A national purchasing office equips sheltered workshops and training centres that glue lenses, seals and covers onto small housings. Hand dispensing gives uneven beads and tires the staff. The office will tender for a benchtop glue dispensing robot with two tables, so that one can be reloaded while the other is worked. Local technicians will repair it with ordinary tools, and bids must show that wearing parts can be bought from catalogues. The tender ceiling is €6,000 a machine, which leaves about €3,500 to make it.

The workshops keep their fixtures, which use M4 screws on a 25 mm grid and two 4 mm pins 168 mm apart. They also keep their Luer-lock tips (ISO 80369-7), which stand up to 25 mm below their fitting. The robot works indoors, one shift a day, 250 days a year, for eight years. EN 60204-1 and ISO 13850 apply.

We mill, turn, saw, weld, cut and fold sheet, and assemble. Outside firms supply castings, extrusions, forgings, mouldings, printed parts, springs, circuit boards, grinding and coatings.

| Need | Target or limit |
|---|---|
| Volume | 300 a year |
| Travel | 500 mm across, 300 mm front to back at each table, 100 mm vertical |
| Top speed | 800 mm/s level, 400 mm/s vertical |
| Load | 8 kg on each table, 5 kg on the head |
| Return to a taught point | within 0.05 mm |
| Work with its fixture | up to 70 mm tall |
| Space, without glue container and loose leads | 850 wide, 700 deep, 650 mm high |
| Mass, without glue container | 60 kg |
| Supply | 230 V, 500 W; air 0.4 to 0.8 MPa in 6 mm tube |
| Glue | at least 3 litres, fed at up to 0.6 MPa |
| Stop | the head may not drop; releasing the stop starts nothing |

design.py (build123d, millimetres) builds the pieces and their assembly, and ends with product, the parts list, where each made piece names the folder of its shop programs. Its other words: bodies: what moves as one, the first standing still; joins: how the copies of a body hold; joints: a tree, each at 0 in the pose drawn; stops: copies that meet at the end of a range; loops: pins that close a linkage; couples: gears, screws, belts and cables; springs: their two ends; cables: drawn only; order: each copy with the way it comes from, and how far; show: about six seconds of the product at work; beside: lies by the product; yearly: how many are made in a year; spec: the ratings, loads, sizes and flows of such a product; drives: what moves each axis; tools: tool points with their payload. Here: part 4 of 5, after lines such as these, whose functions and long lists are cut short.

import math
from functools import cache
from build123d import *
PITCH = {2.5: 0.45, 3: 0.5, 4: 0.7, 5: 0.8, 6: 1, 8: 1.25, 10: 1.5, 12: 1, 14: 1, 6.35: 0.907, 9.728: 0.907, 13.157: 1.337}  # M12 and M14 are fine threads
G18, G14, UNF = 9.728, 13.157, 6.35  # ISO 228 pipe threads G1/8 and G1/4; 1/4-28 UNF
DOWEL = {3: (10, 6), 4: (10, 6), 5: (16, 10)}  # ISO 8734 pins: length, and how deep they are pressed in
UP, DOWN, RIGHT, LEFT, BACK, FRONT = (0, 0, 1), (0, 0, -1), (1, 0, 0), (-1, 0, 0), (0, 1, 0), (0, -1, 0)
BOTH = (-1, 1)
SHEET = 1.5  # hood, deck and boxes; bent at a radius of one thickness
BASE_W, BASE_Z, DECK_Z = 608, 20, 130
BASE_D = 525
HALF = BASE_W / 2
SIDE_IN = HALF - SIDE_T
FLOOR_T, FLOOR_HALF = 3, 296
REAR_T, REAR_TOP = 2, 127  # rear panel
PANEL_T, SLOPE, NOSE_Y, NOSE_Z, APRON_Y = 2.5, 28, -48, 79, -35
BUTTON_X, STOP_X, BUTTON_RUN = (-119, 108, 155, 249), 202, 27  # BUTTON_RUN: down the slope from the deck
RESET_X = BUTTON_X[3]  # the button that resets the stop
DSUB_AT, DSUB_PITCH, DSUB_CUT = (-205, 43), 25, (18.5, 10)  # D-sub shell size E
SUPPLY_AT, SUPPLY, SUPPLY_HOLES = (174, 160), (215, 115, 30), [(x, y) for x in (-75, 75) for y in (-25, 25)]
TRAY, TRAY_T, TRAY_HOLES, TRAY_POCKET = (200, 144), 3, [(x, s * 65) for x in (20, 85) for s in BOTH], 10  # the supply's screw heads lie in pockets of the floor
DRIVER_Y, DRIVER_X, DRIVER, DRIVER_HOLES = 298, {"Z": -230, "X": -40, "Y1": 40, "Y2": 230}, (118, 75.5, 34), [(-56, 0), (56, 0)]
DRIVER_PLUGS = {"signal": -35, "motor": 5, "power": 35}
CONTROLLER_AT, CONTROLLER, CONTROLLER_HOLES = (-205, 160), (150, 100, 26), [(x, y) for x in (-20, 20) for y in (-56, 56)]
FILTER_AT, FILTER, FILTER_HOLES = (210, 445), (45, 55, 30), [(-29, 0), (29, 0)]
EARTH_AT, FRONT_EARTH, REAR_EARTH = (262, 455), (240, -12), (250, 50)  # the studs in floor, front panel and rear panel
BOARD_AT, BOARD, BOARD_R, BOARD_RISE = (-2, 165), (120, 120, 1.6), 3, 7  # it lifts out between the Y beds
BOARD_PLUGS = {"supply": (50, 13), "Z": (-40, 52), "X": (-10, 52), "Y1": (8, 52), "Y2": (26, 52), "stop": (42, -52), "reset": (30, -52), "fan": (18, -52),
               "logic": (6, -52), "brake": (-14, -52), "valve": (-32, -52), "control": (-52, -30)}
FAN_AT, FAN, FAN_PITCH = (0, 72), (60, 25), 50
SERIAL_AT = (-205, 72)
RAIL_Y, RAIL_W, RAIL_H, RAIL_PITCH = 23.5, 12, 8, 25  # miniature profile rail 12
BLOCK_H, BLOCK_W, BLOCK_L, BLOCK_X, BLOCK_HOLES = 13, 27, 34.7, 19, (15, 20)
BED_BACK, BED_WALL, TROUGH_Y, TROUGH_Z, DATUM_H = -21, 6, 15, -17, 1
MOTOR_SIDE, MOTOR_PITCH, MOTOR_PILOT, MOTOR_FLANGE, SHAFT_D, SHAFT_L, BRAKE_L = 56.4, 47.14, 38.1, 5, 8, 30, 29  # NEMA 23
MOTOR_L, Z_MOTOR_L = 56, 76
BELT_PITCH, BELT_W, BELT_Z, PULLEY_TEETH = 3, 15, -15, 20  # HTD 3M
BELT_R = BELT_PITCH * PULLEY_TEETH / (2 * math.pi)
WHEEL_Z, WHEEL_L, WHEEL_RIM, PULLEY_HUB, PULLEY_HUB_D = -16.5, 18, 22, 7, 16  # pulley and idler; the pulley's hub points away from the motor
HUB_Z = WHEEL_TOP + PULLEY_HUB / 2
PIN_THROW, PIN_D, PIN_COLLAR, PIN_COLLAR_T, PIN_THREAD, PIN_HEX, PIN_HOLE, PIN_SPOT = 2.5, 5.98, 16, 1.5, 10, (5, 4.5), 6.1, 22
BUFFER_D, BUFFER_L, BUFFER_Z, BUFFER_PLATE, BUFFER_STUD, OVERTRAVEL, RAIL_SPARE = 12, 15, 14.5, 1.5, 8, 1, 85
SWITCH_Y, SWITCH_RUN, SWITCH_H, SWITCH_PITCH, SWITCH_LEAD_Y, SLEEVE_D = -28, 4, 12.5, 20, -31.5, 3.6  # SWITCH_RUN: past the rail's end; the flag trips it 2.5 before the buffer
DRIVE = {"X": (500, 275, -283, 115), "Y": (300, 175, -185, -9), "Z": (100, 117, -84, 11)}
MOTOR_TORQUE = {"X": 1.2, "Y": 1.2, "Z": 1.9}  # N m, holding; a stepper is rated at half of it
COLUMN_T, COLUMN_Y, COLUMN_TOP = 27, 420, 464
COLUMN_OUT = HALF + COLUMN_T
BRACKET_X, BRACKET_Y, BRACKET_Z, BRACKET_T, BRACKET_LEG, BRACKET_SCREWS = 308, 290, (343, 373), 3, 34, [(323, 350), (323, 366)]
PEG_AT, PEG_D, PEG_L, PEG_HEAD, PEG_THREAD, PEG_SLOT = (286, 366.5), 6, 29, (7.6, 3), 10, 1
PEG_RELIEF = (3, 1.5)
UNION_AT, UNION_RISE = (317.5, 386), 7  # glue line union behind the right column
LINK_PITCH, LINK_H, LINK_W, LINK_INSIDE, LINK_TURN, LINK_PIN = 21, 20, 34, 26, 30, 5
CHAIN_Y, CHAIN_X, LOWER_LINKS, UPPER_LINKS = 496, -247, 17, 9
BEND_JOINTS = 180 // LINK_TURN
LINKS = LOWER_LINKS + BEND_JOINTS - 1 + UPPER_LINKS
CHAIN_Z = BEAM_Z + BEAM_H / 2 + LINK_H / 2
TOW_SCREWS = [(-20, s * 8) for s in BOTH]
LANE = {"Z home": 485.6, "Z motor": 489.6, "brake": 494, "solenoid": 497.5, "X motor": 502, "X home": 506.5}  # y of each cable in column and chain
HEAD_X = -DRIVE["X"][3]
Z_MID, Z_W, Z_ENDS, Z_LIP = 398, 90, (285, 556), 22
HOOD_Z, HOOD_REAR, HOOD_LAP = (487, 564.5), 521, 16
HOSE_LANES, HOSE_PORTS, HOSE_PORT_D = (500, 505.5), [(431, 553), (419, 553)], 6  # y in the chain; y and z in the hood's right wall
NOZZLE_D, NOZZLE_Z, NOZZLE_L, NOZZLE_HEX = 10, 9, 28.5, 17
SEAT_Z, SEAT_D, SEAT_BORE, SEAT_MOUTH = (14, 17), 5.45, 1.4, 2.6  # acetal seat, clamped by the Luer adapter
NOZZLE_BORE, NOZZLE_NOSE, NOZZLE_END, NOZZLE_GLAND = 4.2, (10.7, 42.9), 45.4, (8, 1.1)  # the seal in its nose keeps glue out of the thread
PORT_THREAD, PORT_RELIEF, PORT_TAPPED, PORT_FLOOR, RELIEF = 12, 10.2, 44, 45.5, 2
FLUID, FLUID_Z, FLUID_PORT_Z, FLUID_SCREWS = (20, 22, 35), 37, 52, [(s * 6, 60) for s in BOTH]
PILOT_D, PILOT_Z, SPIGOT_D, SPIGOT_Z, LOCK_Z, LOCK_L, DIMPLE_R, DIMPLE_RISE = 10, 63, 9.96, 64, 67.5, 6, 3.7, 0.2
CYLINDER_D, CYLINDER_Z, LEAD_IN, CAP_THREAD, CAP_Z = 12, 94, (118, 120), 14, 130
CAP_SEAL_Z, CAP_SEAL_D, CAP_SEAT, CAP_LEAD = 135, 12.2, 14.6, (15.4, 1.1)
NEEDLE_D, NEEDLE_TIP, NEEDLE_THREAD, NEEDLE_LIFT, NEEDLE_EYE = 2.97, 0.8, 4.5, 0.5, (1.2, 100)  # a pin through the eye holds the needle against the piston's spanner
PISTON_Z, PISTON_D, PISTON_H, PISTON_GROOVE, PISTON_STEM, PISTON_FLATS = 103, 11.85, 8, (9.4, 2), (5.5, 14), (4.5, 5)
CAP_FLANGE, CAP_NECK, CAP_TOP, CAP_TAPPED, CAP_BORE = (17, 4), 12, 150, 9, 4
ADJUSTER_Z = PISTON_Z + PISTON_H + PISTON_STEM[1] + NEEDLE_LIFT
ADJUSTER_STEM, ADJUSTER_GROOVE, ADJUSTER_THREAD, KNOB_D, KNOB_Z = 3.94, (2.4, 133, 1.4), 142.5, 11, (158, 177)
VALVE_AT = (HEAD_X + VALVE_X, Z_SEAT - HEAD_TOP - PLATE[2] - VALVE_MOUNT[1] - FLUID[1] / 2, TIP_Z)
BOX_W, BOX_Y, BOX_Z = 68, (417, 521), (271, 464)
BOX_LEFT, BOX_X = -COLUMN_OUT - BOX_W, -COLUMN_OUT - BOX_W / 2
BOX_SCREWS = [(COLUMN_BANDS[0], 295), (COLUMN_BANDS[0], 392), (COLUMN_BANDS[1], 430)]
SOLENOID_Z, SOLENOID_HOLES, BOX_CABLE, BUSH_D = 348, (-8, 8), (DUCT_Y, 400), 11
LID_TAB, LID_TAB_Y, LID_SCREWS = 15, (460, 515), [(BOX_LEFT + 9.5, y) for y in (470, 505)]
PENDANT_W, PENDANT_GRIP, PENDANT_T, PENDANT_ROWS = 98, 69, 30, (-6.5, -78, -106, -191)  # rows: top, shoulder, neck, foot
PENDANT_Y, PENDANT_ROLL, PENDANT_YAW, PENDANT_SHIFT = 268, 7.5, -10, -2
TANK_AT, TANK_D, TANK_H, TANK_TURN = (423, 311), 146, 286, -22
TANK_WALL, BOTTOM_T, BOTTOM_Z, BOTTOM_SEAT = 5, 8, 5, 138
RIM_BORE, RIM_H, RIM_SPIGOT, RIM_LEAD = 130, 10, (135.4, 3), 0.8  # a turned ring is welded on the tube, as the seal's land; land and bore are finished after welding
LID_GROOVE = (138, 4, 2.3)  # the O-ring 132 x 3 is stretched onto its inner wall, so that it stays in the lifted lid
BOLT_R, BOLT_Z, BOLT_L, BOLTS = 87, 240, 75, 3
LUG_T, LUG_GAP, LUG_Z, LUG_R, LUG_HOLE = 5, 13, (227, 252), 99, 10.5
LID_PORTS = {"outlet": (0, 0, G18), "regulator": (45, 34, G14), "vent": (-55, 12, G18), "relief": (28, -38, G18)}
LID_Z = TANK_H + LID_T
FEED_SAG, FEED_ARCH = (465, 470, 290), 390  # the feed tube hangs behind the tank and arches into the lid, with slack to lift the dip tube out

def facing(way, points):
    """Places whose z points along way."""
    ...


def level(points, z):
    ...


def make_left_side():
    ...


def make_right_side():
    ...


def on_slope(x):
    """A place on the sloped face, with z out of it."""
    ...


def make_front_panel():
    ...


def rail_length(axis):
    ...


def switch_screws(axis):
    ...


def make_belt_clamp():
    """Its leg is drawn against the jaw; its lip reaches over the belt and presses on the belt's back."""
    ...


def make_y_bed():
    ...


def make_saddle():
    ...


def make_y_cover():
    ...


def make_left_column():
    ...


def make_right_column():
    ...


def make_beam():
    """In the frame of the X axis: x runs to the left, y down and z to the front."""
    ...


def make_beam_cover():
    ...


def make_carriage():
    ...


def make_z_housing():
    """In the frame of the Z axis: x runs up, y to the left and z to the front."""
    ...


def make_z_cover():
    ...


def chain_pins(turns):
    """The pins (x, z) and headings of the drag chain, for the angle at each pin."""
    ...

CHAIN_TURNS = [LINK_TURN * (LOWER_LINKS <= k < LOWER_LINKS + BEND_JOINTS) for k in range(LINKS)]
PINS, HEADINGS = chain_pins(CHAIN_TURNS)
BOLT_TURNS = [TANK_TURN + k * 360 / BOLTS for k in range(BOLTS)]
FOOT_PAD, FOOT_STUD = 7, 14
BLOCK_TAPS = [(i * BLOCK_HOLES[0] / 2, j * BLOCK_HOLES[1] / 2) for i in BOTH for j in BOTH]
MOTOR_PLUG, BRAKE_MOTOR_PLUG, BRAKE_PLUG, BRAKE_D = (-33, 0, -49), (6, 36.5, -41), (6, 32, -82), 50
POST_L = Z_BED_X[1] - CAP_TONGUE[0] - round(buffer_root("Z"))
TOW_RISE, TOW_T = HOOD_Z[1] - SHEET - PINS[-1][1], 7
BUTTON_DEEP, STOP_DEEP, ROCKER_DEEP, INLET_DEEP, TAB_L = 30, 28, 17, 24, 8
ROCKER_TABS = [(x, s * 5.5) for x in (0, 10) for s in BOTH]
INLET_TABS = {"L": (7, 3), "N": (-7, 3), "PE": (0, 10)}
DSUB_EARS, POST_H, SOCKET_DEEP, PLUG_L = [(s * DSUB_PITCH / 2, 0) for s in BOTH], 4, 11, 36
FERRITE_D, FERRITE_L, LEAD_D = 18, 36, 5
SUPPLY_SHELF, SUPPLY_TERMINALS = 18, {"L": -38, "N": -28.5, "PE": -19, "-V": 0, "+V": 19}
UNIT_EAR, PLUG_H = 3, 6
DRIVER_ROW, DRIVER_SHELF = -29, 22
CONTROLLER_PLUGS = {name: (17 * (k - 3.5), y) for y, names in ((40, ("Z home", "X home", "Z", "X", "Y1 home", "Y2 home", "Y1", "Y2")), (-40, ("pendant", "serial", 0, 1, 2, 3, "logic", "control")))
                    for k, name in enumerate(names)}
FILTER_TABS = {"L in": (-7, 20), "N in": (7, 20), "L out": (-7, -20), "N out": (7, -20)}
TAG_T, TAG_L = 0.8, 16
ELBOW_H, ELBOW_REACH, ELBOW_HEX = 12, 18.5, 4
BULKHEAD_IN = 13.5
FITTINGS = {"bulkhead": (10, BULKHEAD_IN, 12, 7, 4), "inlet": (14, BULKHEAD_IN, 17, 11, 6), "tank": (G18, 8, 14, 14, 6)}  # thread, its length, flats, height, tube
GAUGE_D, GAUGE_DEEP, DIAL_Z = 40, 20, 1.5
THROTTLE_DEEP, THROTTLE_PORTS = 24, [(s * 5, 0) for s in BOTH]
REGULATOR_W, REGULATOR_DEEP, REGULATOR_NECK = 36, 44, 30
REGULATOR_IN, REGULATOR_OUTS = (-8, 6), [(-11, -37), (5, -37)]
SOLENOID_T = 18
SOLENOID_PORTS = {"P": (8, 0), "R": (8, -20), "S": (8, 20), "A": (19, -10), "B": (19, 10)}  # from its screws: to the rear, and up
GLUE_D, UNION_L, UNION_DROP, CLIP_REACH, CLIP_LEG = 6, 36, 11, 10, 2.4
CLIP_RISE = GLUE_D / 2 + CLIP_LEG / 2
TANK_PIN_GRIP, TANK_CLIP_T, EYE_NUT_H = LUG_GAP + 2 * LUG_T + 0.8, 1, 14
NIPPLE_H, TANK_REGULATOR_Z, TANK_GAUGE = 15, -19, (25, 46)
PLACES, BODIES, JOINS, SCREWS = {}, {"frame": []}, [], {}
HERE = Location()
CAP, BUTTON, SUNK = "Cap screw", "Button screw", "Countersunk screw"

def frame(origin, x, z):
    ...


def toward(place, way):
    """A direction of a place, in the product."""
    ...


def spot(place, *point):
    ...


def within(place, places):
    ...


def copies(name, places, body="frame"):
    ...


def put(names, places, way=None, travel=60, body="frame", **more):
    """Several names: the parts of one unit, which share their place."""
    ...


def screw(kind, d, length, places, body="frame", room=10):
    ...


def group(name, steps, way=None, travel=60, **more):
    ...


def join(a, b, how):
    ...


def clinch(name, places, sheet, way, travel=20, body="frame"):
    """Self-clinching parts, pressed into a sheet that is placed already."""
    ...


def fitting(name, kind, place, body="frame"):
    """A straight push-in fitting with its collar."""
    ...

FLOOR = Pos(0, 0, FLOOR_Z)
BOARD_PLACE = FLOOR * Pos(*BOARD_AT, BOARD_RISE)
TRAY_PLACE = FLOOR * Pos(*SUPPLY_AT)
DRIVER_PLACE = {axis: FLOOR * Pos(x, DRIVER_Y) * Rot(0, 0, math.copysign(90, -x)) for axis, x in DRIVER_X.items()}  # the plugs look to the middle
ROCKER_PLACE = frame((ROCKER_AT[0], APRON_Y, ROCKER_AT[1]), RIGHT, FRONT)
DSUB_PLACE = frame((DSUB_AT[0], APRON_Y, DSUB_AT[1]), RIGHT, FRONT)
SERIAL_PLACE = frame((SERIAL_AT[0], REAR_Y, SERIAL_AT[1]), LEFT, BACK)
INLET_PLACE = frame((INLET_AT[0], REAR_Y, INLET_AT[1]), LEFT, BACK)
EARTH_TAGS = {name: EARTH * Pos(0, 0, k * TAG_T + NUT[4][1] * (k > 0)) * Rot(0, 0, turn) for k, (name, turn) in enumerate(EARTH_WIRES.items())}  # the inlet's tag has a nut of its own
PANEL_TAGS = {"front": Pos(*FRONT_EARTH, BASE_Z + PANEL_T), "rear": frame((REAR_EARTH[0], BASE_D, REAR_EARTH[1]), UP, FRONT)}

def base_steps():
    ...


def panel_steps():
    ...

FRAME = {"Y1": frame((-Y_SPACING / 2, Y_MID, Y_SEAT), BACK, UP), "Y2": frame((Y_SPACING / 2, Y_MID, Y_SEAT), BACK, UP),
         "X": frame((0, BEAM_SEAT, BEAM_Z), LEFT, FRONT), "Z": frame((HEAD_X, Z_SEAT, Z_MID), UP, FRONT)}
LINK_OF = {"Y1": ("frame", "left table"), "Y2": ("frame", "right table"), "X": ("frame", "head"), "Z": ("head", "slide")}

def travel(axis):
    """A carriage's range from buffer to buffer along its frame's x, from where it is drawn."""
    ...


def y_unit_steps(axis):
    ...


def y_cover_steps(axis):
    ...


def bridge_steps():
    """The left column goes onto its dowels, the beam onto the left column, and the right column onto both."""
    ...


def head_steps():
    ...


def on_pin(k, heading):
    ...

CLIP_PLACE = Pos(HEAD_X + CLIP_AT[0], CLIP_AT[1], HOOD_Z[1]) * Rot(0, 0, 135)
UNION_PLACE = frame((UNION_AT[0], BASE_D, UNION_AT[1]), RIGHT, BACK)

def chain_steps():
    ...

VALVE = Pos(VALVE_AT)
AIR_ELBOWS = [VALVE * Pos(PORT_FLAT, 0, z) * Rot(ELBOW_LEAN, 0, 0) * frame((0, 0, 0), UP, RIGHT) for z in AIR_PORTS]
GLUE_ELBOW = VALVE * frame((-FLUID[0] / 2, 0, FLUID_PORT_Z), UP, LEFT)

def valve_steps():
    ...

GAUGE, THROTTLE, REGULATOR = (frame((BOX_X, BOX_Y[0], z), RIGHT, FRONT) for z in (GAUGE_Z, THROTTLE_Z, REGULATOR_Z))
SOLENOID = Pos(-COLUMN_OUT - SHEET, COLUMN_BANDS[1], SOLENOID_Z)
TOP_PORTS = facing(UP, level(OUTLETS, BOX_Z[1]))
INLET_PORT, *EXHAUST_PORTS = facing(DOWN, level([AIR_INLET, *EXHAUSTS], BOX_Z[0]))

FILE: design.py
def air_box_steps():
    def nut(name, place):
        return put(name, [place * Pos(0, 0, -SHEET) * Rot(180, 0, 0)], path=[toward(place, (0, 0, -15)), [-80, 0, 0]])

    gauge = put("Panel gauge", [GAUGE], FRONT)
    gauge["put"] += [*copies("Gauge dial", [GAUGE * Pos(0, 0, DIAL_Z)]), *copies("Gauge pointer", [GAUGE * Pos(0, 0, DIAL_Z) * Rot(0, 0, 220)])]
    steps = [put("Air box", [HERE], LEFT),
             screw(BUTTON, 4, 8, facing(LEFT, [(-COLUMN_OUT - SHEET, y, z) for y, z in BOX_SCREWS]), room=70),
             put("Cable bush", facing(LEFT, [(-COLUMN_OUT - SHEET, *BOX_CABLE)]), LEFT, 80),
             gauge, put("Gauge nut", [GAUGE * Pos(0, 0, -SHEET - 5)], BACK, 110)]
    join("Cable bush", "Air box", "press")
    for place in TOP_PORTS:
        steps += [fitting("Bulkhead", "bulkhead", place), nut("Thin nut M10", place)]
    steps += [fitting("Air inlet", "inlet", INLET_PORT), nut("Thin nut M14", INLET_PORT)]
    for name, place in zip(("Short silencer", "Silencer"), EXHAUST_PORTS):
        steps += [put(name, [place], DOWN, 30), put("Thin nut M10", [place * Pos(0, 0, -SHEET) * Rot(180, 0, 0)], path=[[0, 0, 25], [-80, 0, 0]])]
    steps += [put("Regulator", [REGULATOR], BACK, 140), put("Regulator nut", [REGULATOR], FRONT),
              put("Throttle", [THROTTLE], BACK, 130), put("Throttle nut", [THROTTLE], FRONT), put("Throttle knob", [THROTTLE], FRONT)]
    join("Throttle knob", "Throttle", "press")
    lid = [put("Air box lid", [HERE]),
           *[clinch("Clinch nut M3", facing(way, level(LID_SCREWS, z + 2 * SHEET * way[2])), "Air box lid", way) for way, z in zip((UP, DOWN), BOX_Z)]]
    return [*steps,
            put(["Solenoid valve", "Solenoid coil"], [SOLENOID], LEFT, 80),
            screw(CAP, 3, 25, within(SOLENOID, facing(LEFT, [(-SOLENOID_T, 0, z) for z in SOLENOID_HOLES])), room=50),
            *group("air box lid", lid, LEFT, 80),
            screw(BUTTON, 3, 6, level(LID_SCREWS, BOX_Z[1])),
            screw(BUTTON, 3, 6, facing(DOWN, level(LID_SCREWS, BOX_Z[0])))]


# ---------------------------------------------------------------- pendant and its lead
PENDANT = Pos(PEG_AT[0], PENDANT_Y, PEG_AT[1]) * Rot(0, PENDANT_ROLL, 0) * Pos(PENDANT_SHIFT, 0, 0) * Rot(0, 0, PENDANT_YAW)
PENDANT_PLUG, FRONT_PLUG = PENDANT * frame((0, 0, PENDANT_ROWS[3]), RIGHT, DOWN), DSUB_PLACE * Pos(0, 0, POST_H)
UNHOOK = (0, -1, 0.09)
FERRITES = [Plane((288, 308, DECK_Z + FERRITE_D / 2), z_dir=(1, -1, 0)).location, Plane((-135, -141, 13), z_dir=(-4, 1.8, 0.9)).location]


def pendant_steps():
    pendant = [put(["Pendant case", "Pendant keypad", "Pendant screen", "Pendant handle"], [PENDANT], body="pendant"),
               put("D-sub plug", [PENDANT_PLUG], toward(PENDANT_PLUG, UP), 20, "pendant")]
    bracket = [put("Pendant bracket", [HERE]),
               put("Pendant peg", facing(FRONT, [(PEG_AT[0], BRACKET_Y, PEG_AT[1])]), FRONT, 20),
               put("Nyloc nut", facing(BACK, [(PEG_AT[0], BRACKET_Y + BRACKET_T, PEG_AT[1])]), BACK, 20)]
    return [*group("pendant bracket", bracket, FRONT, 20),
            screw(BUTTON, 4, 10, facing(FRONT, [(x, COLUMN_Y - BRACKET_T, z) for x, z in BRACKET_SCREWS])),
            *group("pendant", pendant, UNHOOK, 50),
            put("D-sub plug", [FRONT_PLUG], FRONT, 20),
            put("Ferrite", FERRITES, in_place="threaded")]


# ---------------------------------------------------------------- tank
TANK = Pos(*TANK_AT, 0)
LID_PORT = {name: TANK * Pos(x, y, LID_Z) for name, (x, y, _) in LID_PORTS.items()}
TANK_REGULATOR = LID_PORT["regulator"] * Rot(0, 0, -23) * frame((0, TANK_REGULATOR_Z, NIPPLE_H + REGULATOR_W / 2), RIGHT, FRONT)
EYE_TURNS, BOLT_SWINGS = (66, 80, -20), (181, 176, 181)  # a loosened bolt falls until its nut lies on the shell


def tank_regulator_steps():
    half = REGULATOR_W / 2
    return [put("Tank regulator", [TANK_REGULATOR], body="lid"),
            put("Tank regulator ring", [TANK_REGULATOR], toward(TANK_REGULATOR, UP), body="lid"),
            put("Tank gauge", [TANK_REGULATOR * frame((half, 0, TANK_REGULATOR_Z), UP, RIGHT)], toward(TANK_REGULATOR, RIGHT), 20, "lid"),
            fitting("Tank fitting", "tank", TANK_REGULATOR * frame((0, half, TANK_REGULATOR_Z), RIGHT, BACK), "lid")]


def tank_steps():
    steps = [put("Tank shell", [TANK]), put("Tank bottom", [TANK * Pos(0, 0, BOTTOM_Z)], DOWN), put("Tank rim", [TANK * Pos(0, 0, TANK_H - RIM_H)], UP)]
    join("Tank bottom", "Tank shell", "weld")
    join("Tank rim", "Tank shell", "weld")
    for turn in BOLT_TURNS:
        for side in BOTH:
            lug = TANK * Rot(0, 0, turn) * Pos(0, side * (LUG_GAP + LUG_T) / 2, 0)
            steps.append(put("Tank lug", [lug], toward(lug, RIGHT), 30))
            join("Tank lug", "Tank shell", "weld")
    lid = [put("Tank lid", [TANK * Pos(0, 0, TANK_H)], body="lid"),
           put("Lid seal", [TANK * Pos(0, 0, TANK_H + LID_GROOVE[2] / 2)], body="lid", in_place="opened"),
           put("Nipple", [LID_PORT["regulator"]], UP, 30, "lid"),
           *group("tank regulator", tank_regulator_steps(), UP),
           fitting("Tank fitting", "tank", LID_PORT["outlet"], "lid"),
           put(["Vent valve", "Vent lever"], [LID_PORT["vent"]], UP, 30, "lid"),
           put("Relief valve", [LID_PORT["relief"]], UP, 30, "lid")]
    join("Lid seal", "Tank lid", "press")
    steps += group("lid", lid, UP)
    for k, (turn, eye) in enumerate(zip(BOLT_TURNS, EYE_TURNS), 1):
        bolt = TANK * Rot(0, 0, turn) * Pos(BOLT_R, 0, BOLT_Z)
        pin, seat = bolt * frame((0, -LUG_GAP / 2 - LUG_T, 0), RIGHT, FRONT), bolt * Pos(0, 0, LID_Z - BOLT_Z)
        steps += [put("Swing bolt", [bolt], toward(bolt, RIGHT), 40, f"bolt {k}"),
                  put("Swing pin", [pin], toward(pin, UP), 35),
                  put("Pin clip", [pin * Pos(0, 0, -TANK_PIN_GRIP - TANK_CLIP_T) * Rot(0, 0, 180)], toward(pin, RIGHT), 25),
                  put("Washer", [seat], UP, 30, f"eye nut {k}"),
                  put("Eye nut", [seat * Pos(0, 0, 2) * Rot(0, 0, eye - turn)], UP, 30, f"eye nut {k}")]
    return steps


ORDER = [*base_steps(), *y_unit_steps("Y1"), *y_unit_steps("Y2"), *panel_steps(), *y_cover_steps("Y1"), *y_cover_steps("Y2"), *bridge_steps(), *head_steps(),
         *valve_steps(), *air_box_steps(), *chain_steps(), *pendant_steps(), *group("tank", tank_steps(), RIGHT, 100)]


# ================================================================ cables and hoses
def rounded(body, corners, radius):
    """The points and directions of a run whose corners are rounded."""
    corners = [Vector(*c) for c in corners]
    ways = [(b - a).normalized() for a, b in zip(corners, corners[1:])]
    points = [(corners[0], ways[0])]
    for corner, before, after in zip(corners[1:], ways, ways[1:]):
        reach = radius * math.tan(math.radians(before.get_angle(after)) / 2)
        points += [(corner - before * reach, before), (corner + after * reach, after)]
    points.append((corners[-1], ways[-1]))
    kept = [p for k, p in enumerate(points) if k == 0 or (p[0] - points[k - 1][0]).length > 0.5]
    return [[body, [round(v, 2) for v in point], [round(v, 4) for v in way]] for point, way in kept]


def cable(d, finish, *runs):
    """A run is a body and its corners, or a ready list of points."""
    return {"d": d, "finish": finish, "through": [point for run in runs for point in (rounded(*run, 3.25 * d) if isinstance(run, tuple) else run)]}


def rise(start, height, *via):
    """Up from a plug, and on at that height."""
    return [start, (*start[:2], height), *level(via, height)]


def hop(d, finish, start, end, height, *via):
    return cable(d, finish, ("frame", [*rise(start, height, *via), (*end[:2], height), end]))


def through_chain(y):
    """One point in each link."""
    return [[f"link {k + 1}", spot(on_pin(k, heading), LINK_PITCH / 2, y - CHAIN_Y, 0), toward(on_pin(k, heading), RIGHT)] for k, heading in enumerate(HEADINGS)]


PLUG = {name: spot(BOARD_PLACE, *at, BOARD[2] + 3) for name, at in BOARD_PLUGS.items()}
PORT = {name: spot(FLOOR * Pos(*CONTROLLER_AT), *at, CONTROLLER[2] + PLUG_H) for name, at in CONTROLLER_PLUGS.items()}
DRIVER_PORT = {(axis, name): spot(place, along, DRIVER_ROW, DRIVER_SHELF + PLUG_H) for axis, place in DRIVER_PLACE.items() for name, along in DRIVER_PLUGS.items()}
TERMINAL = {name: spot(TRAY_PLACE, 8 - SUPPLY[0] / 2, y, TRAY_T + SUPPLY_SHELF) for name, y in SUPPLY_TERMINALS.items()}
FILTER_TAB = {name: spot(FLOOR * Pos(*FILTER_AT), *at, FILTER[2] + TAB_L) for name, at in FILTER_TABS.items()}
INLET_TAB = {name: spot(INLET_PLACE, *at, -INLET_DEEP - TAB_L) for name, at in INLET_TABS.items()}
ROCKER_TAB = [spot(ROCKER_PLACE, *at, -ROCKER_DEEP - TAB_L - 1) for at in ROCKER_TABS]
LOW, MID, HIGH = 66, 69, 69  # heights of the runs in the base: over the electrics and under the cross bars
RISER_X, RISER_Z, OVER_MOTOR = -HALF - COLUMN_T / 2, 68, 452
CHAIN_TOP = PINS[-1][1]
BLACK, GREY, CLEAR_HOSE = "black rubber", "grey plastic", "clear"


def home_lead(axis):
    """Where the lead leaves its switch."""
    return spot(FRAME[axis], switch_screws(axis[0])[0][0], SWITCH_LEAD_Y, 0)


def motor_lead(axis, plug=MOTOR_PLUG):
    return spot(FRAME[axis] * Pos(DRIVE[axis[0]][1], 0, BED_BACK), *plug)


def up_column(start, lane, top=OVER_MOTOR, height=HIGH):
    y = LANE[lane]
    return [*rise(start, height, (-235, 420)), (-262, y, RISER_Z), (RISER_X, y, RISER_Z), (RISER_X, y, top)]


def to_head(d, finish, start, lane, corners):
    y = LANE[lane]
    feed = [*up_column(start, lane), (CHAIN_X - 40, y, OVER_MOTOR), (CHAIN_X - 20, y, CHAIN_Z), (CHAIN_X - 6, y, CHAIN_Z)]
    return cable(d, finish, ("frame", feed), through_chain(y), ("head", [(PINS[-1][0] - 4, y, CHAIN_TOP), *corners]))


def mains_cables():
    cables = []
    for core, finish, feed, load in (("L", "brown plastic", 1, 3), ("N", "blue plastic", 0, 2)):
        inlet, line, out = INLET_TAB[core], FILTER_TAB[f"{core} in"], FILTER_TAB[f"{core} out"]
        (x, y, z), (u, v, w) = ROCKER_TAB[feed], ROCKER_TAB[load]
        cables += [cable(2.5, finish, ("frame", [inlet, (*line[:2], inlet[2]), line])),
                   cable(2.5, finish, ("frame", [*rise(out, MID, (x, 60)), (x, y + 25, z), (x, y, z)])),
                   cable(2.5, finish, ("frame", [*rise(TERMINAL[core], LOW, (u, 90)), (u, v + 40, w), (u, v, w)]))]
    return cables


def earth_wires():
    def out_of(tag):
        return [spot(tag, TAG_L + along, 0, 2.5) for along in (0, 12)]

    def wire(name, height, *corners):
        """From the stud in the floor, up to that height, and on."""
        start, knee = out_of(EARTH_TAGS[name])
        return cable(2.5, "#9acd32 plastic", ("frame", [start, knee, (*knee[:2], height), *corners]))

    (x, y, z), supply, (front, ahead), aisle = INLET_TAB["PE"], TERMINAL["PE"], out_of(PANEL_TAGS["front"]), SIDE_IN - 8
    return [wire("inlet", LOW, (x, y - 19, z), (x, y, z)),
            wire("rear", 60, (REAR_EARTH[0], BASE_D - 25, 95), *out_of(PANEL_TAGS["rear"])[::-1]),
            wire("supply", MID, (aisle - 6, 380, MID), (aisle - 6, 250, MID), (*supply[:2], MID), supply),
            wire("front", LOW, (aisle, 380, LOW), (aisle, 70, LOW), (*ahead[:2], 50), ahead, front)]


def from_behind(d, start, height, place, deep, *via):
    """To the tabs of a part that sits in a panel."""
    return cable(d, GREY, ("frame", [*rise(start, height, *via), spot(place, 0, 0, -deep - 18), spot(place, 0, 0, -deep)]))


def twin(body, corners, apart):
    """A red and a black wire side by side."""
    return [cable(1.6, finish, (body, [tuple(Vector(*c) + Vector(apart) * s) for c in corners])) for s, finish in zip(BOTH, ("red plastic", BLACK))]


def to_button(start, x, deep):
    return twin("frame", [*rise(start, LOW, (x, 60)), spot(on_slope(x), 0, 0, -deep - 18), spot(on_slope(x), 0, 0, -deep)], (1.5, 0, 0))


def base_cables():
    x, y, z = PLUG["supply"]
    cables = [hop(2.5, "red plastic", TERMINAL["+V"], (x, y + 2, z), LOW), hop(2.5, BLACK, TERMINAL["-V"], (x, y - 2, z), LOW),
              hop(3, "red plastic", PLUG["logic"], PORT["logic"], MID), hop(3, GREY, PORT["control"], PLUG["control"], LOW),
              *twin("frame", [*rise(PLUG["fan"], HIGH, (FAN_AT[0] + 45, 300), (FAN_AT[0] + 45, BASE_D - 8)), (FAN_AT[0] + FAN[0] / 2 - 1, BASE_D - 8, FAN_AT[1] + 8)], (1, 0, 1)),
              *to_button(PLUG["stop"], STOP_X, STOP_DEEP + 3),
              from_behind(4, PORT["pendant"], MID, DSUB_PLACE, SOCKET_DEEP + PANEL_T, (DSUB_AT[0], 60)),
              from_behind(4, PORT["serial"], MID, SERIAL_PLACE, SOCKET_DEEP + REAR_T, (SERIAL_AT[0], 400)),
              *[wire for k, x in enumerate(BUTTON_X) for wire in to_button(PLUG["reset"] if x == RESET_X else PORT[k], x, BUTTON_DEEP + 3)]]
    for axis in DRIVER_X:
        cables += [hop(4, "red plastic", PLUG[axis], DRIVER_PORT[axis, "power"], LOW), hop(4, GREY, PORT[axis], DRIVER_PORT[axis, "signal"], MID)]
    for axis in ("Y1", "Y2"):
        (x, y, z), home = motor_lead(axis), home_lead(axis)
        cables += [cable(5, BLACK, ("frame", [*rise(DRIVER_PORT[axis, "motor"], HIGH, (x, y - 70)), (x, y - 25, z), (x, y, z)])),
                   hop(2.5, GREY, PORT[f"{axis} home"], home, HIGH, (home[0], 400))]
    return cables


def bridge_cables():
    motor, home, z_home = motor_lead("X"), home_lead("X"), home_lead("Z")
    z_motor, brake, coil = motor_lead("Z", BRAKE_MOTOR_PLUG), motor_lead("Z", BRAKE_PLUG), spot(SOLENOID, 1.5 - SOLENOID_T, 1, BOX_CABLE[1] - SOLENOID_Z)
    return [cable(5, BLACK, ("frame", [*up_column(DRIVER_PORT["X", "motor"], "X motor"), (motor[0] + 30, LANE["X motor"], OVER_MOTOR), (motor[0] + 30, *motor[1:]), motor])),
            cable(2.5, GREY, ("frame", [*up_column(PORT["X home"], "X home", home[2]), (home[0], LANE["X home"], home[2]), home])),
            *twin("frame", [*up_column(PLUG["valve"], "solenoid", coil[2]), (coil[0] - 15, LANE["solenoid"], coil[2]), (coil[0] - 15, *coil[1:]), coil], (1.25, 0, 1.25)),
            to_head(5, BLACK, DRIVER_PORT["Z", "motor"], "Z motor", [(z_motor[0], LANE["Z motor"], CHAIN_TOP), (*z_motor[:2], CHAIN_TOP), z_motor]),
            to_head(3, "red plastic", PLUG["brake"], "brake", [(*brake[:2], CHAIN_TOP), brake]),
            to_head(2.5, GREY, PORT["Z home"], "Z home", [(HEAD_X - 5, LANE["Z home"], CHAIN_TOP), (HEAD_X - 5, 440, CHAIN_TOP), (z_home[0], 440, CHAIN_TOP), (z_home[0], 440, z_home[2]), z_home])]


def box_hoses():
    def hose(*corners):
        return cable(4, "blue plastic", ("frame", corners))

    valve = {name: spot(SOLENOID, -SOLENOID_T, y, z) for name, (y, z) in SOLENOID_PORTS.items()}
    inlet, short, long, first, second = (spot(port, 0, 0, -4) for port in (INLET_PORT, *EXHAUST_PORTS, *TOP_PORTS))
    supply, (out, sense) = spot(REGULATOR, *REGULATOR_IN, -REGULATOR_DEEP), [spot(REGULATOR, x, REGULATOR_W / 2, z) for x, z in REGULATOR_OUTS]
    gauge, (fed, throttled) = spot(GAUGE, 0, 0, -GAUGE_DEEP), [spot(THROTTLE, *at, -THROTTLE_DEEP) for at in THROTTLE_PORTS]
    near, far, under = BOX_X - 9, BOX_X - 24, 299

    def out_of(name, x):
        return [valve[name], (x, *valve[name][1:])]

    return [hose(*rise(inlet, under, (inlet[0], 508)), (supply[0], 508, supply[2]), supply),
            hose(*out_of("P", out[0]), (out[0], valve["P"][1], 378), (*out[:2], 378), out),
            hose(*rise(sense, 362), (gauge[0], 470, 385), (gauge[0], 470, gauge[2]), gauge),
            hose(*out_of("A", far), (far, valve["A"][1], fed[2]), (fed[0], 466, fed[2]), fed),
            hose(throttled, (throttled[0], 463, throttled[2]), (throttled[0], 463, 400), (*first[:2], 432), first),
            hose(*out_of("B", near), (near, valve["B"][1], 425), (*second[:2], 432), second),
            hose(*out_of("R", near), (near, valve["R"][1], under), (*long[:2], under), long),
            hose(*out_of("S", far), (far, valve["S"][1], under), (*short[:2], under), short)]


def flowing(points):
    """A free curve through (body, point): it heads from each point's forerunner to its follower."""
    at = [Vector(*p) for _, p in points]
    ways = [(at[min(k + 1, len(at) - 1)] - at[k]).normalized() + (at[k] - at[max(k - 1, 0)]).normalized() if 0 < k < len(at) - 1 else at[min(k + 1, len(at) - 1)] - at[max(k - 1, 0)] for k in range(len(at))]
    return [[body, [round(v, 2) for v in point], [round(v, 4) for v in way.normalized()]] for (body, _), point, way in zip(points, at, ways)]


def straight(body, place, *points):
    return rounded(body, [spot(place, *point) for point in points], 0)


def valve_hoses():
    # the two air hoses from the box to the valve: through the drag chain, over the Z motor, and in a bow that takes the Z stroke
    cables, wall, over = [], HEAD_X + Z_W / 2 + SHEET, HOOD_Z[1] - 6.5
    for k, (outlet, lane, (y, z), elbow) in enumerate(zip(TOP_PORTS, HOSE_LANES, HOSE_PORTS, AIR_ELBOWS)):
        start, turn, mouth = spot(outlet, 0, 0, 0), HEAD_X - 23 - 5 * k, spot(elbow, ELBOW_REACH, 0, ELBOW_H)
        inside = [(PINS[-1][0] - 4, lane, CHAIN_TOP), (HEAD_X + 10, lane, CHAIN_TOP), (HEAD_X - 4, lane, over), (turn, lane, over), (turn, y, over), (HEAD_X + 20, y, z), (wall + 3, y, z)]
        bow = [("head", inside[-1]), ("head", (wall + 22 - 5 * k, y - 22, z)), ("head", (wall + 45 - 5 * k, 350, z)), ("head", (wall + 50 - 5 * k, 310, 505)),
               ("slide", (wall - 2 - 8 * k, 308, 425 + 8 * k)), ("slide", spot(elbow, ELBOW_REACH + 12, 0, ELBOW_H)), ("slide", mouth)]
        cables.append(cable(4, CLEAR_HOSE, ("frame", [*rise(start, 492, (-325, lane)), (-295, lane, CHAIN_Z), (CHAIN_X - 6, lane, CHAIN_Z)]), through_chain(lane),
                            ("head", inside), flowing(bow)[1:-1], straight("slide", elbow, (ELBOW_REACH, 0, ELBOW_H), (4, 0, ELBOW_H))))
    return cables


def glue_tubes():
    union, outlet = [(x, -UNION_DROP, UNION_RISE) for x in (-UNION_L / 2, 0, UNION_L / 2)], spot(LID_PORT["outlet"], 0, 0, 0)
    behind = spot(UNION_PLACE, *union[0])
    feed = rounded("frame", [spot(UNION_PLACE, *union[1]), (behind[0] + 100, *behind[1:]), FEED_SAG, (*outlet[:2], FEED_ARCH), (*outlet[:2], BOTTOM_Z + BOTTOM_T + 4)], 20)  # it ends as the tank's dip tube
    return [cable(GLUE_D, "white plastic", straight("slide", GLUE_ELBOW, (2, 0, ELBOW_H), (ELBOW_REACH + 4, 0, ELBOW_H)),
                  flowing([("slide", spot(GLUE_ELBOW, ELBOW_REACH, 0, ELBOW_H)), ("slide", (-137, 305, 351)), ("slide", (-111, 299, 408)), ("head", (-73, 283, 487)), ("head", (-56, 335, 531)),
                           ("head", (-53, 420, 554)), ("head", (-66, 462, 570)), ("head", (-95, 468, 571)), ("head", spot(CLIP_PLACE, -6, CLIP_REACH, CLIP_RISE))])[1:-1],
                  straight("head", CLIP_PLACE, (-6, CLIP_REACH, CLIP_RISE), (6, CLIP_REACH, CLIP_RISE)),
                  flowing([("head", spot(CLIP_PLACE, 6, CLIP_REACH, CLIP_RISE)), ("head", (-152, 521, 569)), ("head", (-176, 540, 554)), ("head", (-219, 548, 531)), ("head", (-252, 548, 495)), ("head", (-245, 548, 430)),
                           ("head", (-170, 545, 390)), ("frame", (behind[0] - 20, *behind[1:])), ("frame", behind)])[1:-1],
                  straight("frame", UNION_PLACE, *union[:2])),
            cable(GLUE_D, CLEAR_HOSE, feed[:3], [["lid", *point[1:]] for point in feed[3:]])]


def pendant_lead():
    half, lying = FERRITE_L / 2 + 3, LEAD_D / 2
    deck, floor = FERRITES
    return cable(LEAD_D, BLACK, [["pendant", spot(PENDANT_PLUG, 0, 0, PLUG_L - 4), [-0.1, 0.7, -0.7]], ["frame", [246, 311, DECK_Z + 4], [0, 1, 0.1]], ["frame", [262, 327, DECK_Z + 8], [1, 0, 0.1]]],
                 straight("frame", deck, (0, 0, -half), (0, 0, half)),
                 flowing([("frame", p) for p in (spot(deck, 0, 0, half), (323, 268, 123), (333, 235, 70), (322, 170, 8), (298, 80, lying), (274, 12, lying), (236, -12, lying), (170, -36, lying), (105, -62, lying), (-3, -130, lying),
                                                 (-72, -158, lying), spot(floor, 0, 0, -half))])[1:-1],
                 straight("frame", floor, (0, 0, -half), (0, 0, half)), [["frame", [-186, -110, 28], [-0.65, 0.6, 0.45]]], straight("frame", FRONT_PLUG, (0, 0, PLUG_L), (0, 0, PLUG_L - 1))[:1])


# ================================================================ motion
SIGN = {"X": -1, "Y1": 1, "Y2": 1, "Z": 1}  # the X joint counts to the right, away from its motor
TURN_PER_MM = 360 / (BELT_PITCH * PULLEY_TEETH)
PEAK = {axis: round(1000 * MOTOR_TORQUE[axis[0]] / BELT_R) for axis in FRAME}
CHAIN_PLAY = 3


def tank_joints():
    """To refill: vent, loosen each nut two turns, swing the bolts aside and lift the lid with its dip tube."""
    listed, freed, nut_z = [], {}, LID_Z + 2
    for k, (turn, swing) in enumerate(zip(BOLT_TURNS, BOLT_SWINGS), 1):
        pin, loosened = TANK * Rot(0, 0, turn) * Pos(BOLT_R, 0, BOLT_Z), {f"eye nut {k}": 720}
        freed.update({**loosened, f"bolt {k}": swing})
        listed += [{"name": f"bolt {k}", "type": "hinge", "on": "frame", "moves": f"bolt {k}", "at": spot(pin, 0, 0, 0), "axis": toward(pin, BACK), "range": [0, swing], "after": loosened,
                    "holds_by": [f"Washer-{k}", "Tank lid-1"]},
                   {"name": f"eye nut {k}", "type": "screw", "on": f"bolt {k}", "moves": f"eye nut {k}", "at": spot(pin, 0, 0, nut_z - BOLT_Z), "axis": list(UP), "pitch": PITCH[10],
                    "range": [0, round(360 * (BOLT_Z + BOLT_L - nut_z) / PITCH[10])], "comes_out": True}]
    return [*listed, {"name": "lid", "type": "slide", "on": "frame", "moves": "lid", "at": spot(TANK, 0, 0, TANK_H), "axis": list(UP), "range": [0, TANK_H], "after": freed, "comes_out": True, "holds_by": "hand"}]


def joints():
    listed = []
    for axis, (body, moving) in LINK_OF.items():
        place, (_, motor, idler, drawn) = FRAME[axis], DRIVE[axis[0]]
        listed += [{"name": axis, "type": "slide", "on": body, "moves": moving, "at": spot(place, drawn, RAIL_Y, RAIL_H / 2), "axis": toward(place, (SIGN[axis], 0, 0)), "range": sorted(SIGN[axis] * v for v in travel(axis))},
                   {"name": f"{axis} rotor", "type": "hinge", "on": body, "moves": f"{axis} rotor", "at": spot(place, motor, 0, BED_BACK), "axis": toward(place, UP)},
                   {"name": f"{axis} idler", "type": "hinge", "on": body, "moves": f"{axis} idler", "at": spot(place, idler, 0, BELT_Z + BELT_W / 2), "axis": toward(place, UP)}]
    return [*listed,
            {"name": "needle", "type": "slide", "on": "slide", "moves": "needle", "at": spot(VALVE, 0, 0, PISTON_Z), "axis": list(UP), "range": [0, NEEDLE_LIFT]},
            {"name": "adjuster", "type": "screw", "on": "slide", "moves": "adjuster", "at": spot(VALVE, 0, 0, CAP_TOP), "axis": list(UP), "pitch": PITCH[6], "comes_out": True,
             "range": [-360 * NEEDLE_LIFT / PITCH[6], 360 * (CAP_TOP - ADJUSTER_Z) / PITCH[6]], "after": {"lock nut": 360}, "holds_by": ["Lock nut-1", "Valve cap-1"]},
            {"name": "lock nut", "type": "screw", "on": "adjuster", "moves": "lock nut", "at": spot(VALVE, 0, 0, CAP_TOP), "axis": list(UP), "pitch": PITCH[6], "range": [0, 3 * 360]},  # to the thread's run-out
            *tank_joints(),
            # the pendant is taken off its peg for teaching; the head clears it where it hangs
            {"name": "unhook", "type": "slide", "on": "frame", "moves": "pendant", "at": spot(PENDANT, 0, 0, 0), "axis": list(UNHOOK), "range": [0, 120], "loose": True},
            *[{"name": f"pin {k + 1}", "type": "hinge", "on": f"link {k}" if k else "frame", "moves": f"link {k + 1}", "at": spot(on_pin(k, 0), 0, 0, 0), "axis": list(FRONT),
               "range": [-CHAIN_PLAY * (k > 0) - turn, LINK_TURN + CHAIN_PLAY - turn], "limp": True} for k, turn in enumerate(CHAIN_TURNS)]]


def chain_pose(x):
    """The angles at the chain's pins that bring its end to the head, x from where it is drawn."""
    first = LOWER_LINKS + math.floor(x / (2 * LINK_PITCH))

    def turns(leaving, entering):
        return [leaving if k == first else entering if k == first + BEND_JOINTS else LINK_TURN * (first < k < first + BEND_JOINTS) for k in range(LINKS)]

    def miss(*angles):
        u, v = chain_pins(turns(*angles))[0][-1]
        return u - PINS[-1][0] - x, v - PINS[-1][1]

    a = b = LINK_TURN / 2
    for _ in range(12):
        (u, v), (ua, va), (ub, vb) = miss(a, b), miss(a + 0.01, b), miss(a, b + 0.01)
        scale = 0.01 / ((ua - u) * (vb - v) - (ub - u) * (va - v))
        a, b = a - scale * (u * (vb - v) - v * (ub - u)), b - scale * (v * (ua - u) - u * (va - v))
    return {f"pin {k + 1}": round(turn - drawn, 3) for k, (turn, drawn) in enumerate(zip(turns(a, b), CHAIN_TURNS))}


def show():
    ring_r, work, reach = 42, -40, -travel("Y1")[0] - OVERTRAVEL
    centres = {axis: FRAME[axis].position.X - VALVE_AT[0] for axis in ("Y1", "Y2")}

    def path(poses, seconds):
        return [{"move": {**{name: round(v, 2) for name, v in pose.items()}, **chain_pose(round(pose["X"], 2))}, "seconds": round(seconds / len(poses), 3), "steady": True} for pose in poses]

    def line(start, end, seconds):
        count = math.ceil(abs(end["X"] - start["X"]) / 7)
        return path([{name: start[name] + (end[name] - start[name]) * k / count for name in end} for k in range(1, count + 1)], seconds)

    def bead(axis, side):
        ring = [{"X": centres[axis] + side * ring_r * math.cos(math.radians(a)), axis: ring_r * math.sin(math.radians(a))} for a in range(10, 361, 10)]
        return [{"move": {"Z": work}, "seconds": 0.4}, {"move": {"needle": NEEDLE_LIFT}, "seconds": 0.1}, *path(ring, 1.5), {"move": {"needle": 0}, "seconds": 0.1}, {"move": {"Z": 20}, "seconds": 0.4}]

    home, left, right = {"X": 0, "Y1": 0, "Y2": 0}, {"X": centres["Y1"] + ring_r, "Y1": 0, "Y2": -reach}, {"X": centres["Y2"] - ring_r, "Y1": -reach, "Y2": 0}
    return [*line(home, left, 0.5), *bead("Y1", 1), *line(left, right, 0.7), *bead("Y2", -1), *line({**right, "Z": 20}, {**home, "Z": 0}, 0.8)]


# ================================================================ pieces
def thread(male, d, start, end, pitch=None):
    """A thread between two heights on the piece's axis, or between two points."""
    start, end = ([0, 0, p] if isinstance(p, (int, float)) else list(p) for p in (start, end))
    return {"male": male, "d": d, "pitch": pitch or PITCH[d], "from": start, "to": end}


def taps(d, points, start, end):
    return [thread(False, d, (x, y, start), (x, y, end)) for x, y in points]


def made(material, finish, *names):
    return {name: {"folder": name.lower().replace(" ", "_"), "material": material, "finish": finish} for name in names}


def unit(label, **parts):
    """The parts of one bought unit: material, finish, grams, and threads if it has any."""
    return {name.replace("_", " "): {"bought": label, **dict(zip(("material", "finish", "grams", "threads"), facts))} for name, facts in parts.items()}


def standard(**labels):
    return {name.replace("_", " "): {"bought": label} for name, label in labels.items()}


def push_in(label, name, kind):
    d, length = FITTINGS[kind][:2]
    return unit(label, **{name: ("brass", "brass", 14, [thread(True, d, 0, -length, 1 if d in (10, 14) else None)]), f"{name} collar": ("POM", BLUE, 0.2)})


def push_in_elbow(label, name, d, finish):
    return unit(label, **{f"{name} stud": ("brass", "brass", 2.5, [thread(True, d, 0, -4)]), name: ("PBT", finish, 2.6), f"{name} collar": ("POM", BLUE, 0.2)})


SILVER, BLUE, DARK, TANK_PAINT, BOX_PAINT = "#d9dbdd anodised aluminium", "#2a62c8 plastic", "black plastic", "#38393c paint", "#ecebe8 paint"
GUIDE, STEPPER = "profile rail and carriage miniature 12, standard, cut to length, 2.84 kN", "two-phase stepper motor NEMA 23, {} long, {} N m, 2.8 A, D shaft 8 x 30, side socket"
PIECES = {
    **made("aluminium 6063-T6", SILVER, "Left side", "Right side", "Front panel", "Y bed", "Y cover", "Saddle", "Left column", "Right column", "Beam", "Beam cover", "Carriage", "Z housing", "Z cover"),
    **made("aluminium 6061-T6", SILVER, "Y end plate", "Table", "Z cap", "Tool plate", "Valve mount", "Valve cap"),
    **made("aluminium 6061-T6", "aluminium", "Cross bar", "Belt clamp", "Clamp jaw", "Y end block"),
    **made("aluminium 6061-T6", "#9c1420 anodised aluminium", "Valve body"),
    **made("aluminium 5052-H32", SILVER, "Cheek", "Column cap", "Beam hatch", "Pendant bracket"),
    **made("aluminium 5052-H32", "aluminium", "Supply tray"),
    **made("galvanised steel DX51D", "zinc steel", "Floor"),
    **made("steel DC01", BOX_PAINT, "Rear panel", "Motor hood", "Air box", "Air box lid"),
    **made("stainless steel 304", "stainless steel", "Centre deck", "Side deck", "Home flag", "Valve spring"),
    **made("stainless steel 303", "stainless steel", "Idler pin", "Pendant peg", "Nozzle", "Fluid block", "Stroke adjuster"),
    **made("stainless steel 420", "ground steel", "Needle"),
    **made("brass C360", "brass", "Needle guide", "Piston"),
    **made("acetal (POM)", "white plastic", "Valve seat"),
    **made("mild steel S235", TANK_PAINT, "Tank shell", "Tank rim", "Tank bottom", "Tank lug", "Tank lid"),
    **made("FR4", "green plastic", "Power board"),
    **{name: {"bought": f"{ {CAP: 'ISO4762', BUTTON: 'ISO7380', SUNK: 'ISO10642'}[kind]} M{d}x{length}", "finish": "stainless steel"} for name, (kind, d, length) in SCREWS.items()},
    **standard(Set_screw="ISO4026 M4x4", Nut_M4="ISO4032 M4", Nyloc_nut="ISO10511 M4", Nut_M8="ISO4032 M8", Lock_nut="ISO4035 M6", Thin_nut_M10="ISO4035 M10x1", Thin_nut_M14="ISO4035 M14x1", Washer="ISO7089 M10",
               Clinch_nut_M3="CLINCH M3", Clinch_nut_M4="CLINCH M4", Standoff=f"STANDOFF M3x{FLOOR_T + BOARD_RISE}", Earth_stud="STUD M4x16", Bonding_stud="STUD M4x10",
               Idler_clip="DIN6799 5", Pin_clip="DIN6799 8"),
    **unit("serrated flange nut M6, class 8, zinc plated, DIN 6923", Idler_nut=("steel", "zinc steel", 3.8, [thread(False, 6, 0, 6)])),
    **unit("cone-point set screw M4 x 6, stainless, ISO 4027", Lock_screw=("stainless steel 304", "stainless steel", 0.4, [thread(True, 4, 0, 1.8 - LOCK_L)])),

    **{f"Dowel {d}x{length}": {"bought": f"hardened dowel pin {d} m6 x {length}, steel, ISO 8734", "material": "hardened steel, 60 HRC", "finish": "ground steel", "grams": round(0.0062 * d * d * length, 2)}
       for d, (length, _) in DOWEL.items()},
    **unit("hollow dowel pin 8 m6 x 10, bore 6.3, steel", Hollow_dowel=("steel", "ground steel", 1.5)),
    **{name: {"bought": f"ORING {size}", "material": "rubber FKM"} for name, size in
       (("Needle seal", "3x1.5"), ("Piston seal", "9x1.5"), ("Nozzle seal", "5x1.5"), ("Cap seal", "12x1.5"), ("Adjuster seal", "2.4x1"), ("Lid seal", "132x3"))},
    **unit("machine foot 36 x 20, steel cup with rubber pad, M8 x 14", Foot=("steel", "chrome", 70, [thread(True, 8, BASE_Z, BASE_Z + FOOT_STUD)]), Foot_pad=("rubber", BLACK, 8)),
    **unit(GUIDE, **{f"{axis} rail": ("bearing steel", "ground steel", round(0.65 * rail_length(axis))) for axis in DRIVE}, Guide_block=("bearing steel", "ground steel", 34, taps(3, BLOCK_TAPS, BLOCK_H, BLOCK_H - 3.5))),
    **unit(STEPPER.format(MOTOR_L, MOTOR_TORQUE["X"]), Motor=("laminated steel", "black paint", 670), Motor_shaft=("stainless steel 303", "ground steel", 30)),
    **unit(STEPPER.format(Z_MOTOR_L, MOTOR_TORQUE["Z"]) + ", with 2 N m 24 V 4 W power-off brake", Brake_motor=("laminated steel", "black paint", 1300), Brake_motor_shaft=("stainless steel 303", "ground steel", 36)),
    **unit("timing pulley HTD 3M, 20 teeth, 15 mm belt, bore 8", Pulley=("aluminium", "aluminium", 12, [thread(False, 4, Vector(way) * PULLEY_HUB_D / 2 + (0, 0, HUB_Z), Vector(way) * SHAFT_D / 2 + (0, 0, HUB_Z)) for way in (RIGHT, BACK)])),
    **{f"{axis} belt": {"bought": f"timing belt round-tooth 3 mm, 15 wide, steel cords, endless, {2 * (motor - idler) + BELT_PITCH * PULLEY_TEETH} long", "material": "rubber", "finish": BLACK,
                        "grams": round(0.08 * (motor - idler)), "flexible": True} for axis, (_, motor, idler, _) in DRIVE.items()},
    **unit("toothed idler pulley HTD 3M, 20 teeth, 15 mm belt, on two ball bearings 686, bore 6", Idler=("aluminium and steel", "aluminium", 12), Bearing_inner_ring=("bearing steel", "ground steel", 3)),
    **unit("rubber cable sleeve 2.6 x 3.8 x 21", Lead_sleeve=("rubber CR", BLACK, 0.2)),
    **unit("rubber grommet for a 6.5 mm hole in 1.5 mm sheet", Hose_grommet=("rubber CR", BLACK, 0.2)),
    **unit("nylon cable bush for an 11 mm hole, push fit", Cable_bush=("PA6", DARK, 0.5)),
    **unit("ribbed blanking plug for a 20 mm hole, push fit", Blanking_plug=("LDPE", GREY, 1)),
    **unit("polyurethane buffer 12 x 15, 90 Shore A, with stud M4 x 8", Buffer_stud=("steel", "zinc steel", 2, [thread(True, 4, 0, -BUFFER_STUD)]), Buffer=("polyurethane rubber", BLACK, 1.8)),
    **unit(f"male-female hexagon standoff M4 x {POST_L} + 8, 7 across flats, steel", Buffer_post=("steel", "zinc steel", 15, [thread(True, 4, 0, -BUFFER_STUD), thread(False, 4, POST_L, POST_L - BUFFER_STUD - 2)])),
    **unit("slotted optical sensor, 5 mm slot, 5 to 24 V, NPN, with lead", Home_switch=("PBT", DARK, 3)),
    **unit("drag chain 16 x 26, pitch 21, radius 40, with end brackets", Chain_link=("PA6", DARK, 5), Chain_anchor=("PA6", DARK, 6), Chain_end=("PA6", DARK, 7, taps(3, [(-x, y) for x, y in TOW_SCREWS], -TOW_RISE, TOW_T - TOW_RISE))),
    **unit("stainless push button 19 mm, momentary, 1 NO, 5 A", Button_body=("stainless steel 304", "stainless steel", 21.6, [thread(True, 19, 0, -16, 1)]), Button=("stainless steel 304", "stainless steel", 3.6),
           Button_nut=("brass", "nickel", 4.2, [thread(False, 19, 0, 3, 1)])),
    **unit("emergency stop button 16 mm, 29 mm head, twist release, 1 NC, with yellow collar", Stop_body=("PA6", "#f2cf10 plastic", 12, [thread(True, 16, 0, -10, 1)]), Stop_head=("PA6", "#d8202a plastic", 6),
           Stop_nut=("PA6", GREY, 1.5, [thread(False, 16, 0, 4, 1)])),
    **unit("red mains rocker switch, 2-pole, 230 V 16 A, lit, snap-in 28.5 x 22", Rocker_housing=("PA66", DARK, 11.2), Rocker=("PC", "#d8202a plastic", 3.8)),
    **unit("IEC appliance inlet C14, 10 A, with T4A fuse, snap-in, 2 mm panel", Mains_inlet=("PA6", DARK, 17)),
    **unit("D-sub panel socket, shell size E, 9 ways, threaded inserts M3", **{"D-sub socket": ("PBT in a steel shell", "nickel", 7, taps(3, DSUB_EARS, 0, -4))}),
    **unit("D-sub jack post M3", Jack_post=("brass", "nickel", 0.7, [thread(True, 3, 0, -6), thread(False, 3, POST_H, 0.5)])),
    **unit("moulded D-sub cable plug, shell size E, with thumb screws", **{"D-sub plug": ("PVC", "#26439a plastic", 22, [thread(True, 3, (x, y, 0), (x, y, -3)) for x, y in DSUB_EARS])}),
    **unit("moulded ferrite sleeve 18 x 36 for 5 mm cable", Ferrite=("ferrite in PVC", DARK, 25)),
    **unit("enclosed power supply 24 V 350 W, 14.6 A, 215 x 115 x 30", Power_supply=("aluminium", "aluminium", 760, taps(4, SUPPLY_HOLES, 0, 4))),
    **unit("two-phase stepper driver, 20 to 50 V, 4.2 A peak, step and direction", Stepper_driver=("aluminium", "black paint", 280)),
    **unit("four-axis dispensing motion controller, 24 V 10 W, 16 inputs, 8 outputs", Controller=("steel", "dark grey paint", 520)),
    **unit("mains filter 250 V 6 A, chassis mounting", Mains_filter=("steel", "nickel", 123), Filter_terminals=("PA66", DARK, 7)),
    **unit("crimp ring terminal M4, 1.5-2.5 mm2", Earth_tag=("copper", "tin", 1)),
    **unit("cooling fan 60 x 25, 24 V 2 W, 38 m3/h", Fan_frame=("PBT", DARK, 38), Fan_rotor=("PBT", DARK, 26)),
    **unit("teach pendant of the motion controller, 5 V 2 W, 3 inch screen, 31 keys", Pendant_case=("ABS", "#2b2c2f plastic", 270, taps(3, DSUB_EARS, PENDANT_ROWS[3], PENDANT_ROWS[3] + 4.5)),
           Pendant_keypad=("silicone", "#d5dade plastic", 20), Pendant_screen=("glass", "#161a19 plastic", 25), Pendant_handle=("ABS", "#f07a1e plastic", 4)),
    **unit("male Luer-lock adapter ISO 80369-7 to 1/4-28 UNF flat bottom, stainless, hand-tight", Luer_adapter=("stainless steel 316", "stainless steel", 4, [thread(True, UNF, SEAT_Z[0], NOZZLE_Z - 0.2)])),
    **push_in_elbow("swivel push-in elbow M5 to 4 mm, 1 MPa", "Air elbow", 5, DARK),
    **push_in_elbow("swivel push-in elbow M6 to 6 mm, 1 MPa", "Glue elbow", 6, BLUE),
    **push_in("bulkhead push-in union M10x1, 4 to 4 mm, 1 MPa", "Bulkhead", "bulkhead"),
    **push_in("bulkhead push-in union M14x1, 6 to 4 mm, 1 MPa", "Air inlet", "inlet"),
    **push_in("push-in fitting G1/8 to 6 mm, bored through, 1 MPa", "Tank fitting", "tank"),
    **unit("bulkhead exhaust silencer M10x1, porous plastic", Silencer=("PE", "#2a86d8 plastic", 4, [thread(True, 10, 0, -BULKHEAD_IN, 1)])),
    **unit("bulkhead exhaust silencer M10x1, flat, sintered", Short_silencer=("brass", "nickel", 9, [thread(True, 10, 0, -BULKHEAD_IN, 1)])),
    **unit("flush-mounting pressure gauge 40, 0 to 1 MPa, 4 mm push-in port", Panel_gauge=("steel", "chrome", 60, [thread(True, GAUGE_D, 0, -12, 1.5)]), Gauge_dial=("aluminium", "#e4eef4 paint", 1.5),
           Gauge_pointer=("aluminium", "black paint", 0.15), Gauge_nut=("PA6", DARK, 3, [thread(False, GAUGE_D, 0, 5, 1.5)])),
    **unit("panel throttle valve M12x1, 4 mm push-in ports", Throttle=("brass", "nickel", 45, [thread(True, 12, -SHEET, 5)]), Throttle_nut=("brass", "nickel", 1.4, [thread(False, 12, 0, 3)]), Throttle_knob=("brass", "nickel", 11)),
    **unit("panel air regulator 0.05 to 0.8 MPa, 4 mm push-in ports", Regulator=("zinc and POM", DARK, 150, [thread(True, REGULATOR_NECK, -SHEET, 9, 1.5)]), Regulator_nut=("POM", DARK, 4, [thread(False, REGULATOR_NECK, 0, 7, 1.5)])),
    **unit("pneumatic solenoid valve 5/2, 24 V DC 3 W, 4 mm push-in ports", Solenoid_valve=("aluminium", "aluminium", 80), Solenoid_coil=("PA66", DARK, 40)),
    **unit("push-in union for 6 mm tube, with mounting ear", Glue_union=("PBT", DARK, 6)),
    **unit("nylon P-clip 6 mm, M3, white", Tube_clip=("PA6", "white plastic", 0.6)),
    **unit("swing bolt DIN 444 M10 x 75, stainless", Swing_bolt=("stainless steel 304", "stainless steel", 62, [thread(True, 10, BOLT_L, BOLT_L - 26)])),
    **unit("grooved clevis pin 10 x 27, stainless", Swing_pin=("stainless steel 304", "stainless steel", 20)),
    **unit("eye nut M10, stainless", Eye_nut=("stainless steel 304", "stainless steel", 60, [thread(False, 10, 0, EYE_NUT_H - 2)])),
    **unit("hexagon nipple G1/4, brass", Nipple=("brass", "brass", 30, [thread(True, G14, 0, -8), thread(True, G14, NIPPLE_H, NIPPLE_H + 8)])),
    **unit("air regulator G1/4, 0.05 to 0.6 MPa", Tank_regulator=("zinc and POM", DARK, 150, [thread(True, REGULATOR_NECK, -SHEET, 9, 1.5), *[
        thread(False, d, Vector(way) * REGULATOR_W / 2 + (0, 0, TANK_REGULATOR_Z), Vector(way) * (REGULATOR_W / 2 - 9) + (0, 0, TANK_REGULATOR_Z)) for way, d in ((FRONT, G14), (BACK, G18), (RIGHT, G18))]]),
           Tank_regulator_ring=("POM", "#d8202a plastic", 4, [thread(False, REGULATOR_NECK, 0, 7, 1.5)])),
    **unit("slim pressure gauge 40, 0 to 1 MPa, G1/8 at the back", Tank_gauge=("steel", "black paint", 70, [thread(True, G18, 0, -8)])),
    **unit("mini vent valve G1/8 with lever, 1.5 MPa", Vent_valve=("brass", "brass", 30, [thread(True, G18, 0, -7)]), Vent_lever=("aluminium", "#d8202a paint", 3)),
    **unit("miniature safety valve G1/8, set to 0.7 MPa", Relief_valve=("brass", "brass", 20, [thread(True, G18, 0, -7)])),
}
for piece, threads in {
    "Nozzle": [thread(True, PORT_THREAD, NOZZLE_NOSE[1], FLUID_Z + RELIEF), thread(False, UNF, NOZZLE_Z, SEAT_Z[0] + 0.5)],
    "Fluid block": [thread(False, PORT_THREAD, FLUID_Z, PORT_TAPPED)],
    "Valve body": [thread(False, CAP_THREAD, CAP_SEAL_Z, CAP_Z - 1)],
    "Valve cap": [thread(True, CAP_THREAD, CAP_Z, CAP_SEAL_Z), thread(False, 6, CAP_TOP, CAP_TOP - CAP_TAPPED)],
    "Stroke adjuster": [thread(True, 6, ADJUSTER_THREAD, KNOB_Z[0])],
    "Needle": [thread(True, 2.5, PISTON_Z + NEEDLE_THREAD, PISTON_Z + 1)],
    "Piston": [thread(False, 2.5, 0, NEEDLE_THREAD + 0.8)],
    "Pendant peg": [thread(True, 4, -PEG_THREAD, -PEG_RELIEF[1])],
    "Idler pin": [thread(True, 6, (0, -PIN_THROW, -PIN_THREAD), (0, -PIN_THROW, -1.5))],
}.items():
    PIECES[piece]["threads"] = threads

if __name__ == "__main__":
    assembly = Compound(children=[
        *[place * make_left_side() for place in PLACES["Left side"]],  # Left side
        *[place * make_right_side() for place in PLACES["Right side"]],  # Right side
        *[place * make_front_panel() for place in PLACES["Front panel"]],  # Front panel
        *[place * make_y_bed() for place in PLACES["Y bed"]],  # Y bed
        *[place * make_y_cover() for place in PLACES["Y cover"]],  # Y cover
        *[place * make_saddle() for place in PLACES["Saddle"]],  # Saddle
        *[place * make_left_column() for place in PLACES["Left column"]],  # Left column
        *[place * make_right_column() for place in PLACES["Right column"]],  # Right column
        *[place * make_beam() for place in PLACES["Beam"]],  # Beam
        *[place * make_beam_cover() for place in PLACES["Beam cover"]],  # Beam cover
        *[place * make_carriage() for place in PLACES["Carriage"]],  # Carriage
        *[place * make_z_housing() for place in PLACES["Z housing"]],  # Z housing
        *[place * make_z_cover() for place in PLACES["Z cover"]],  # Z cover
        *[place * make_belt_clamp() for place in PLACES["Belt clamp"]],  # Belt clamp
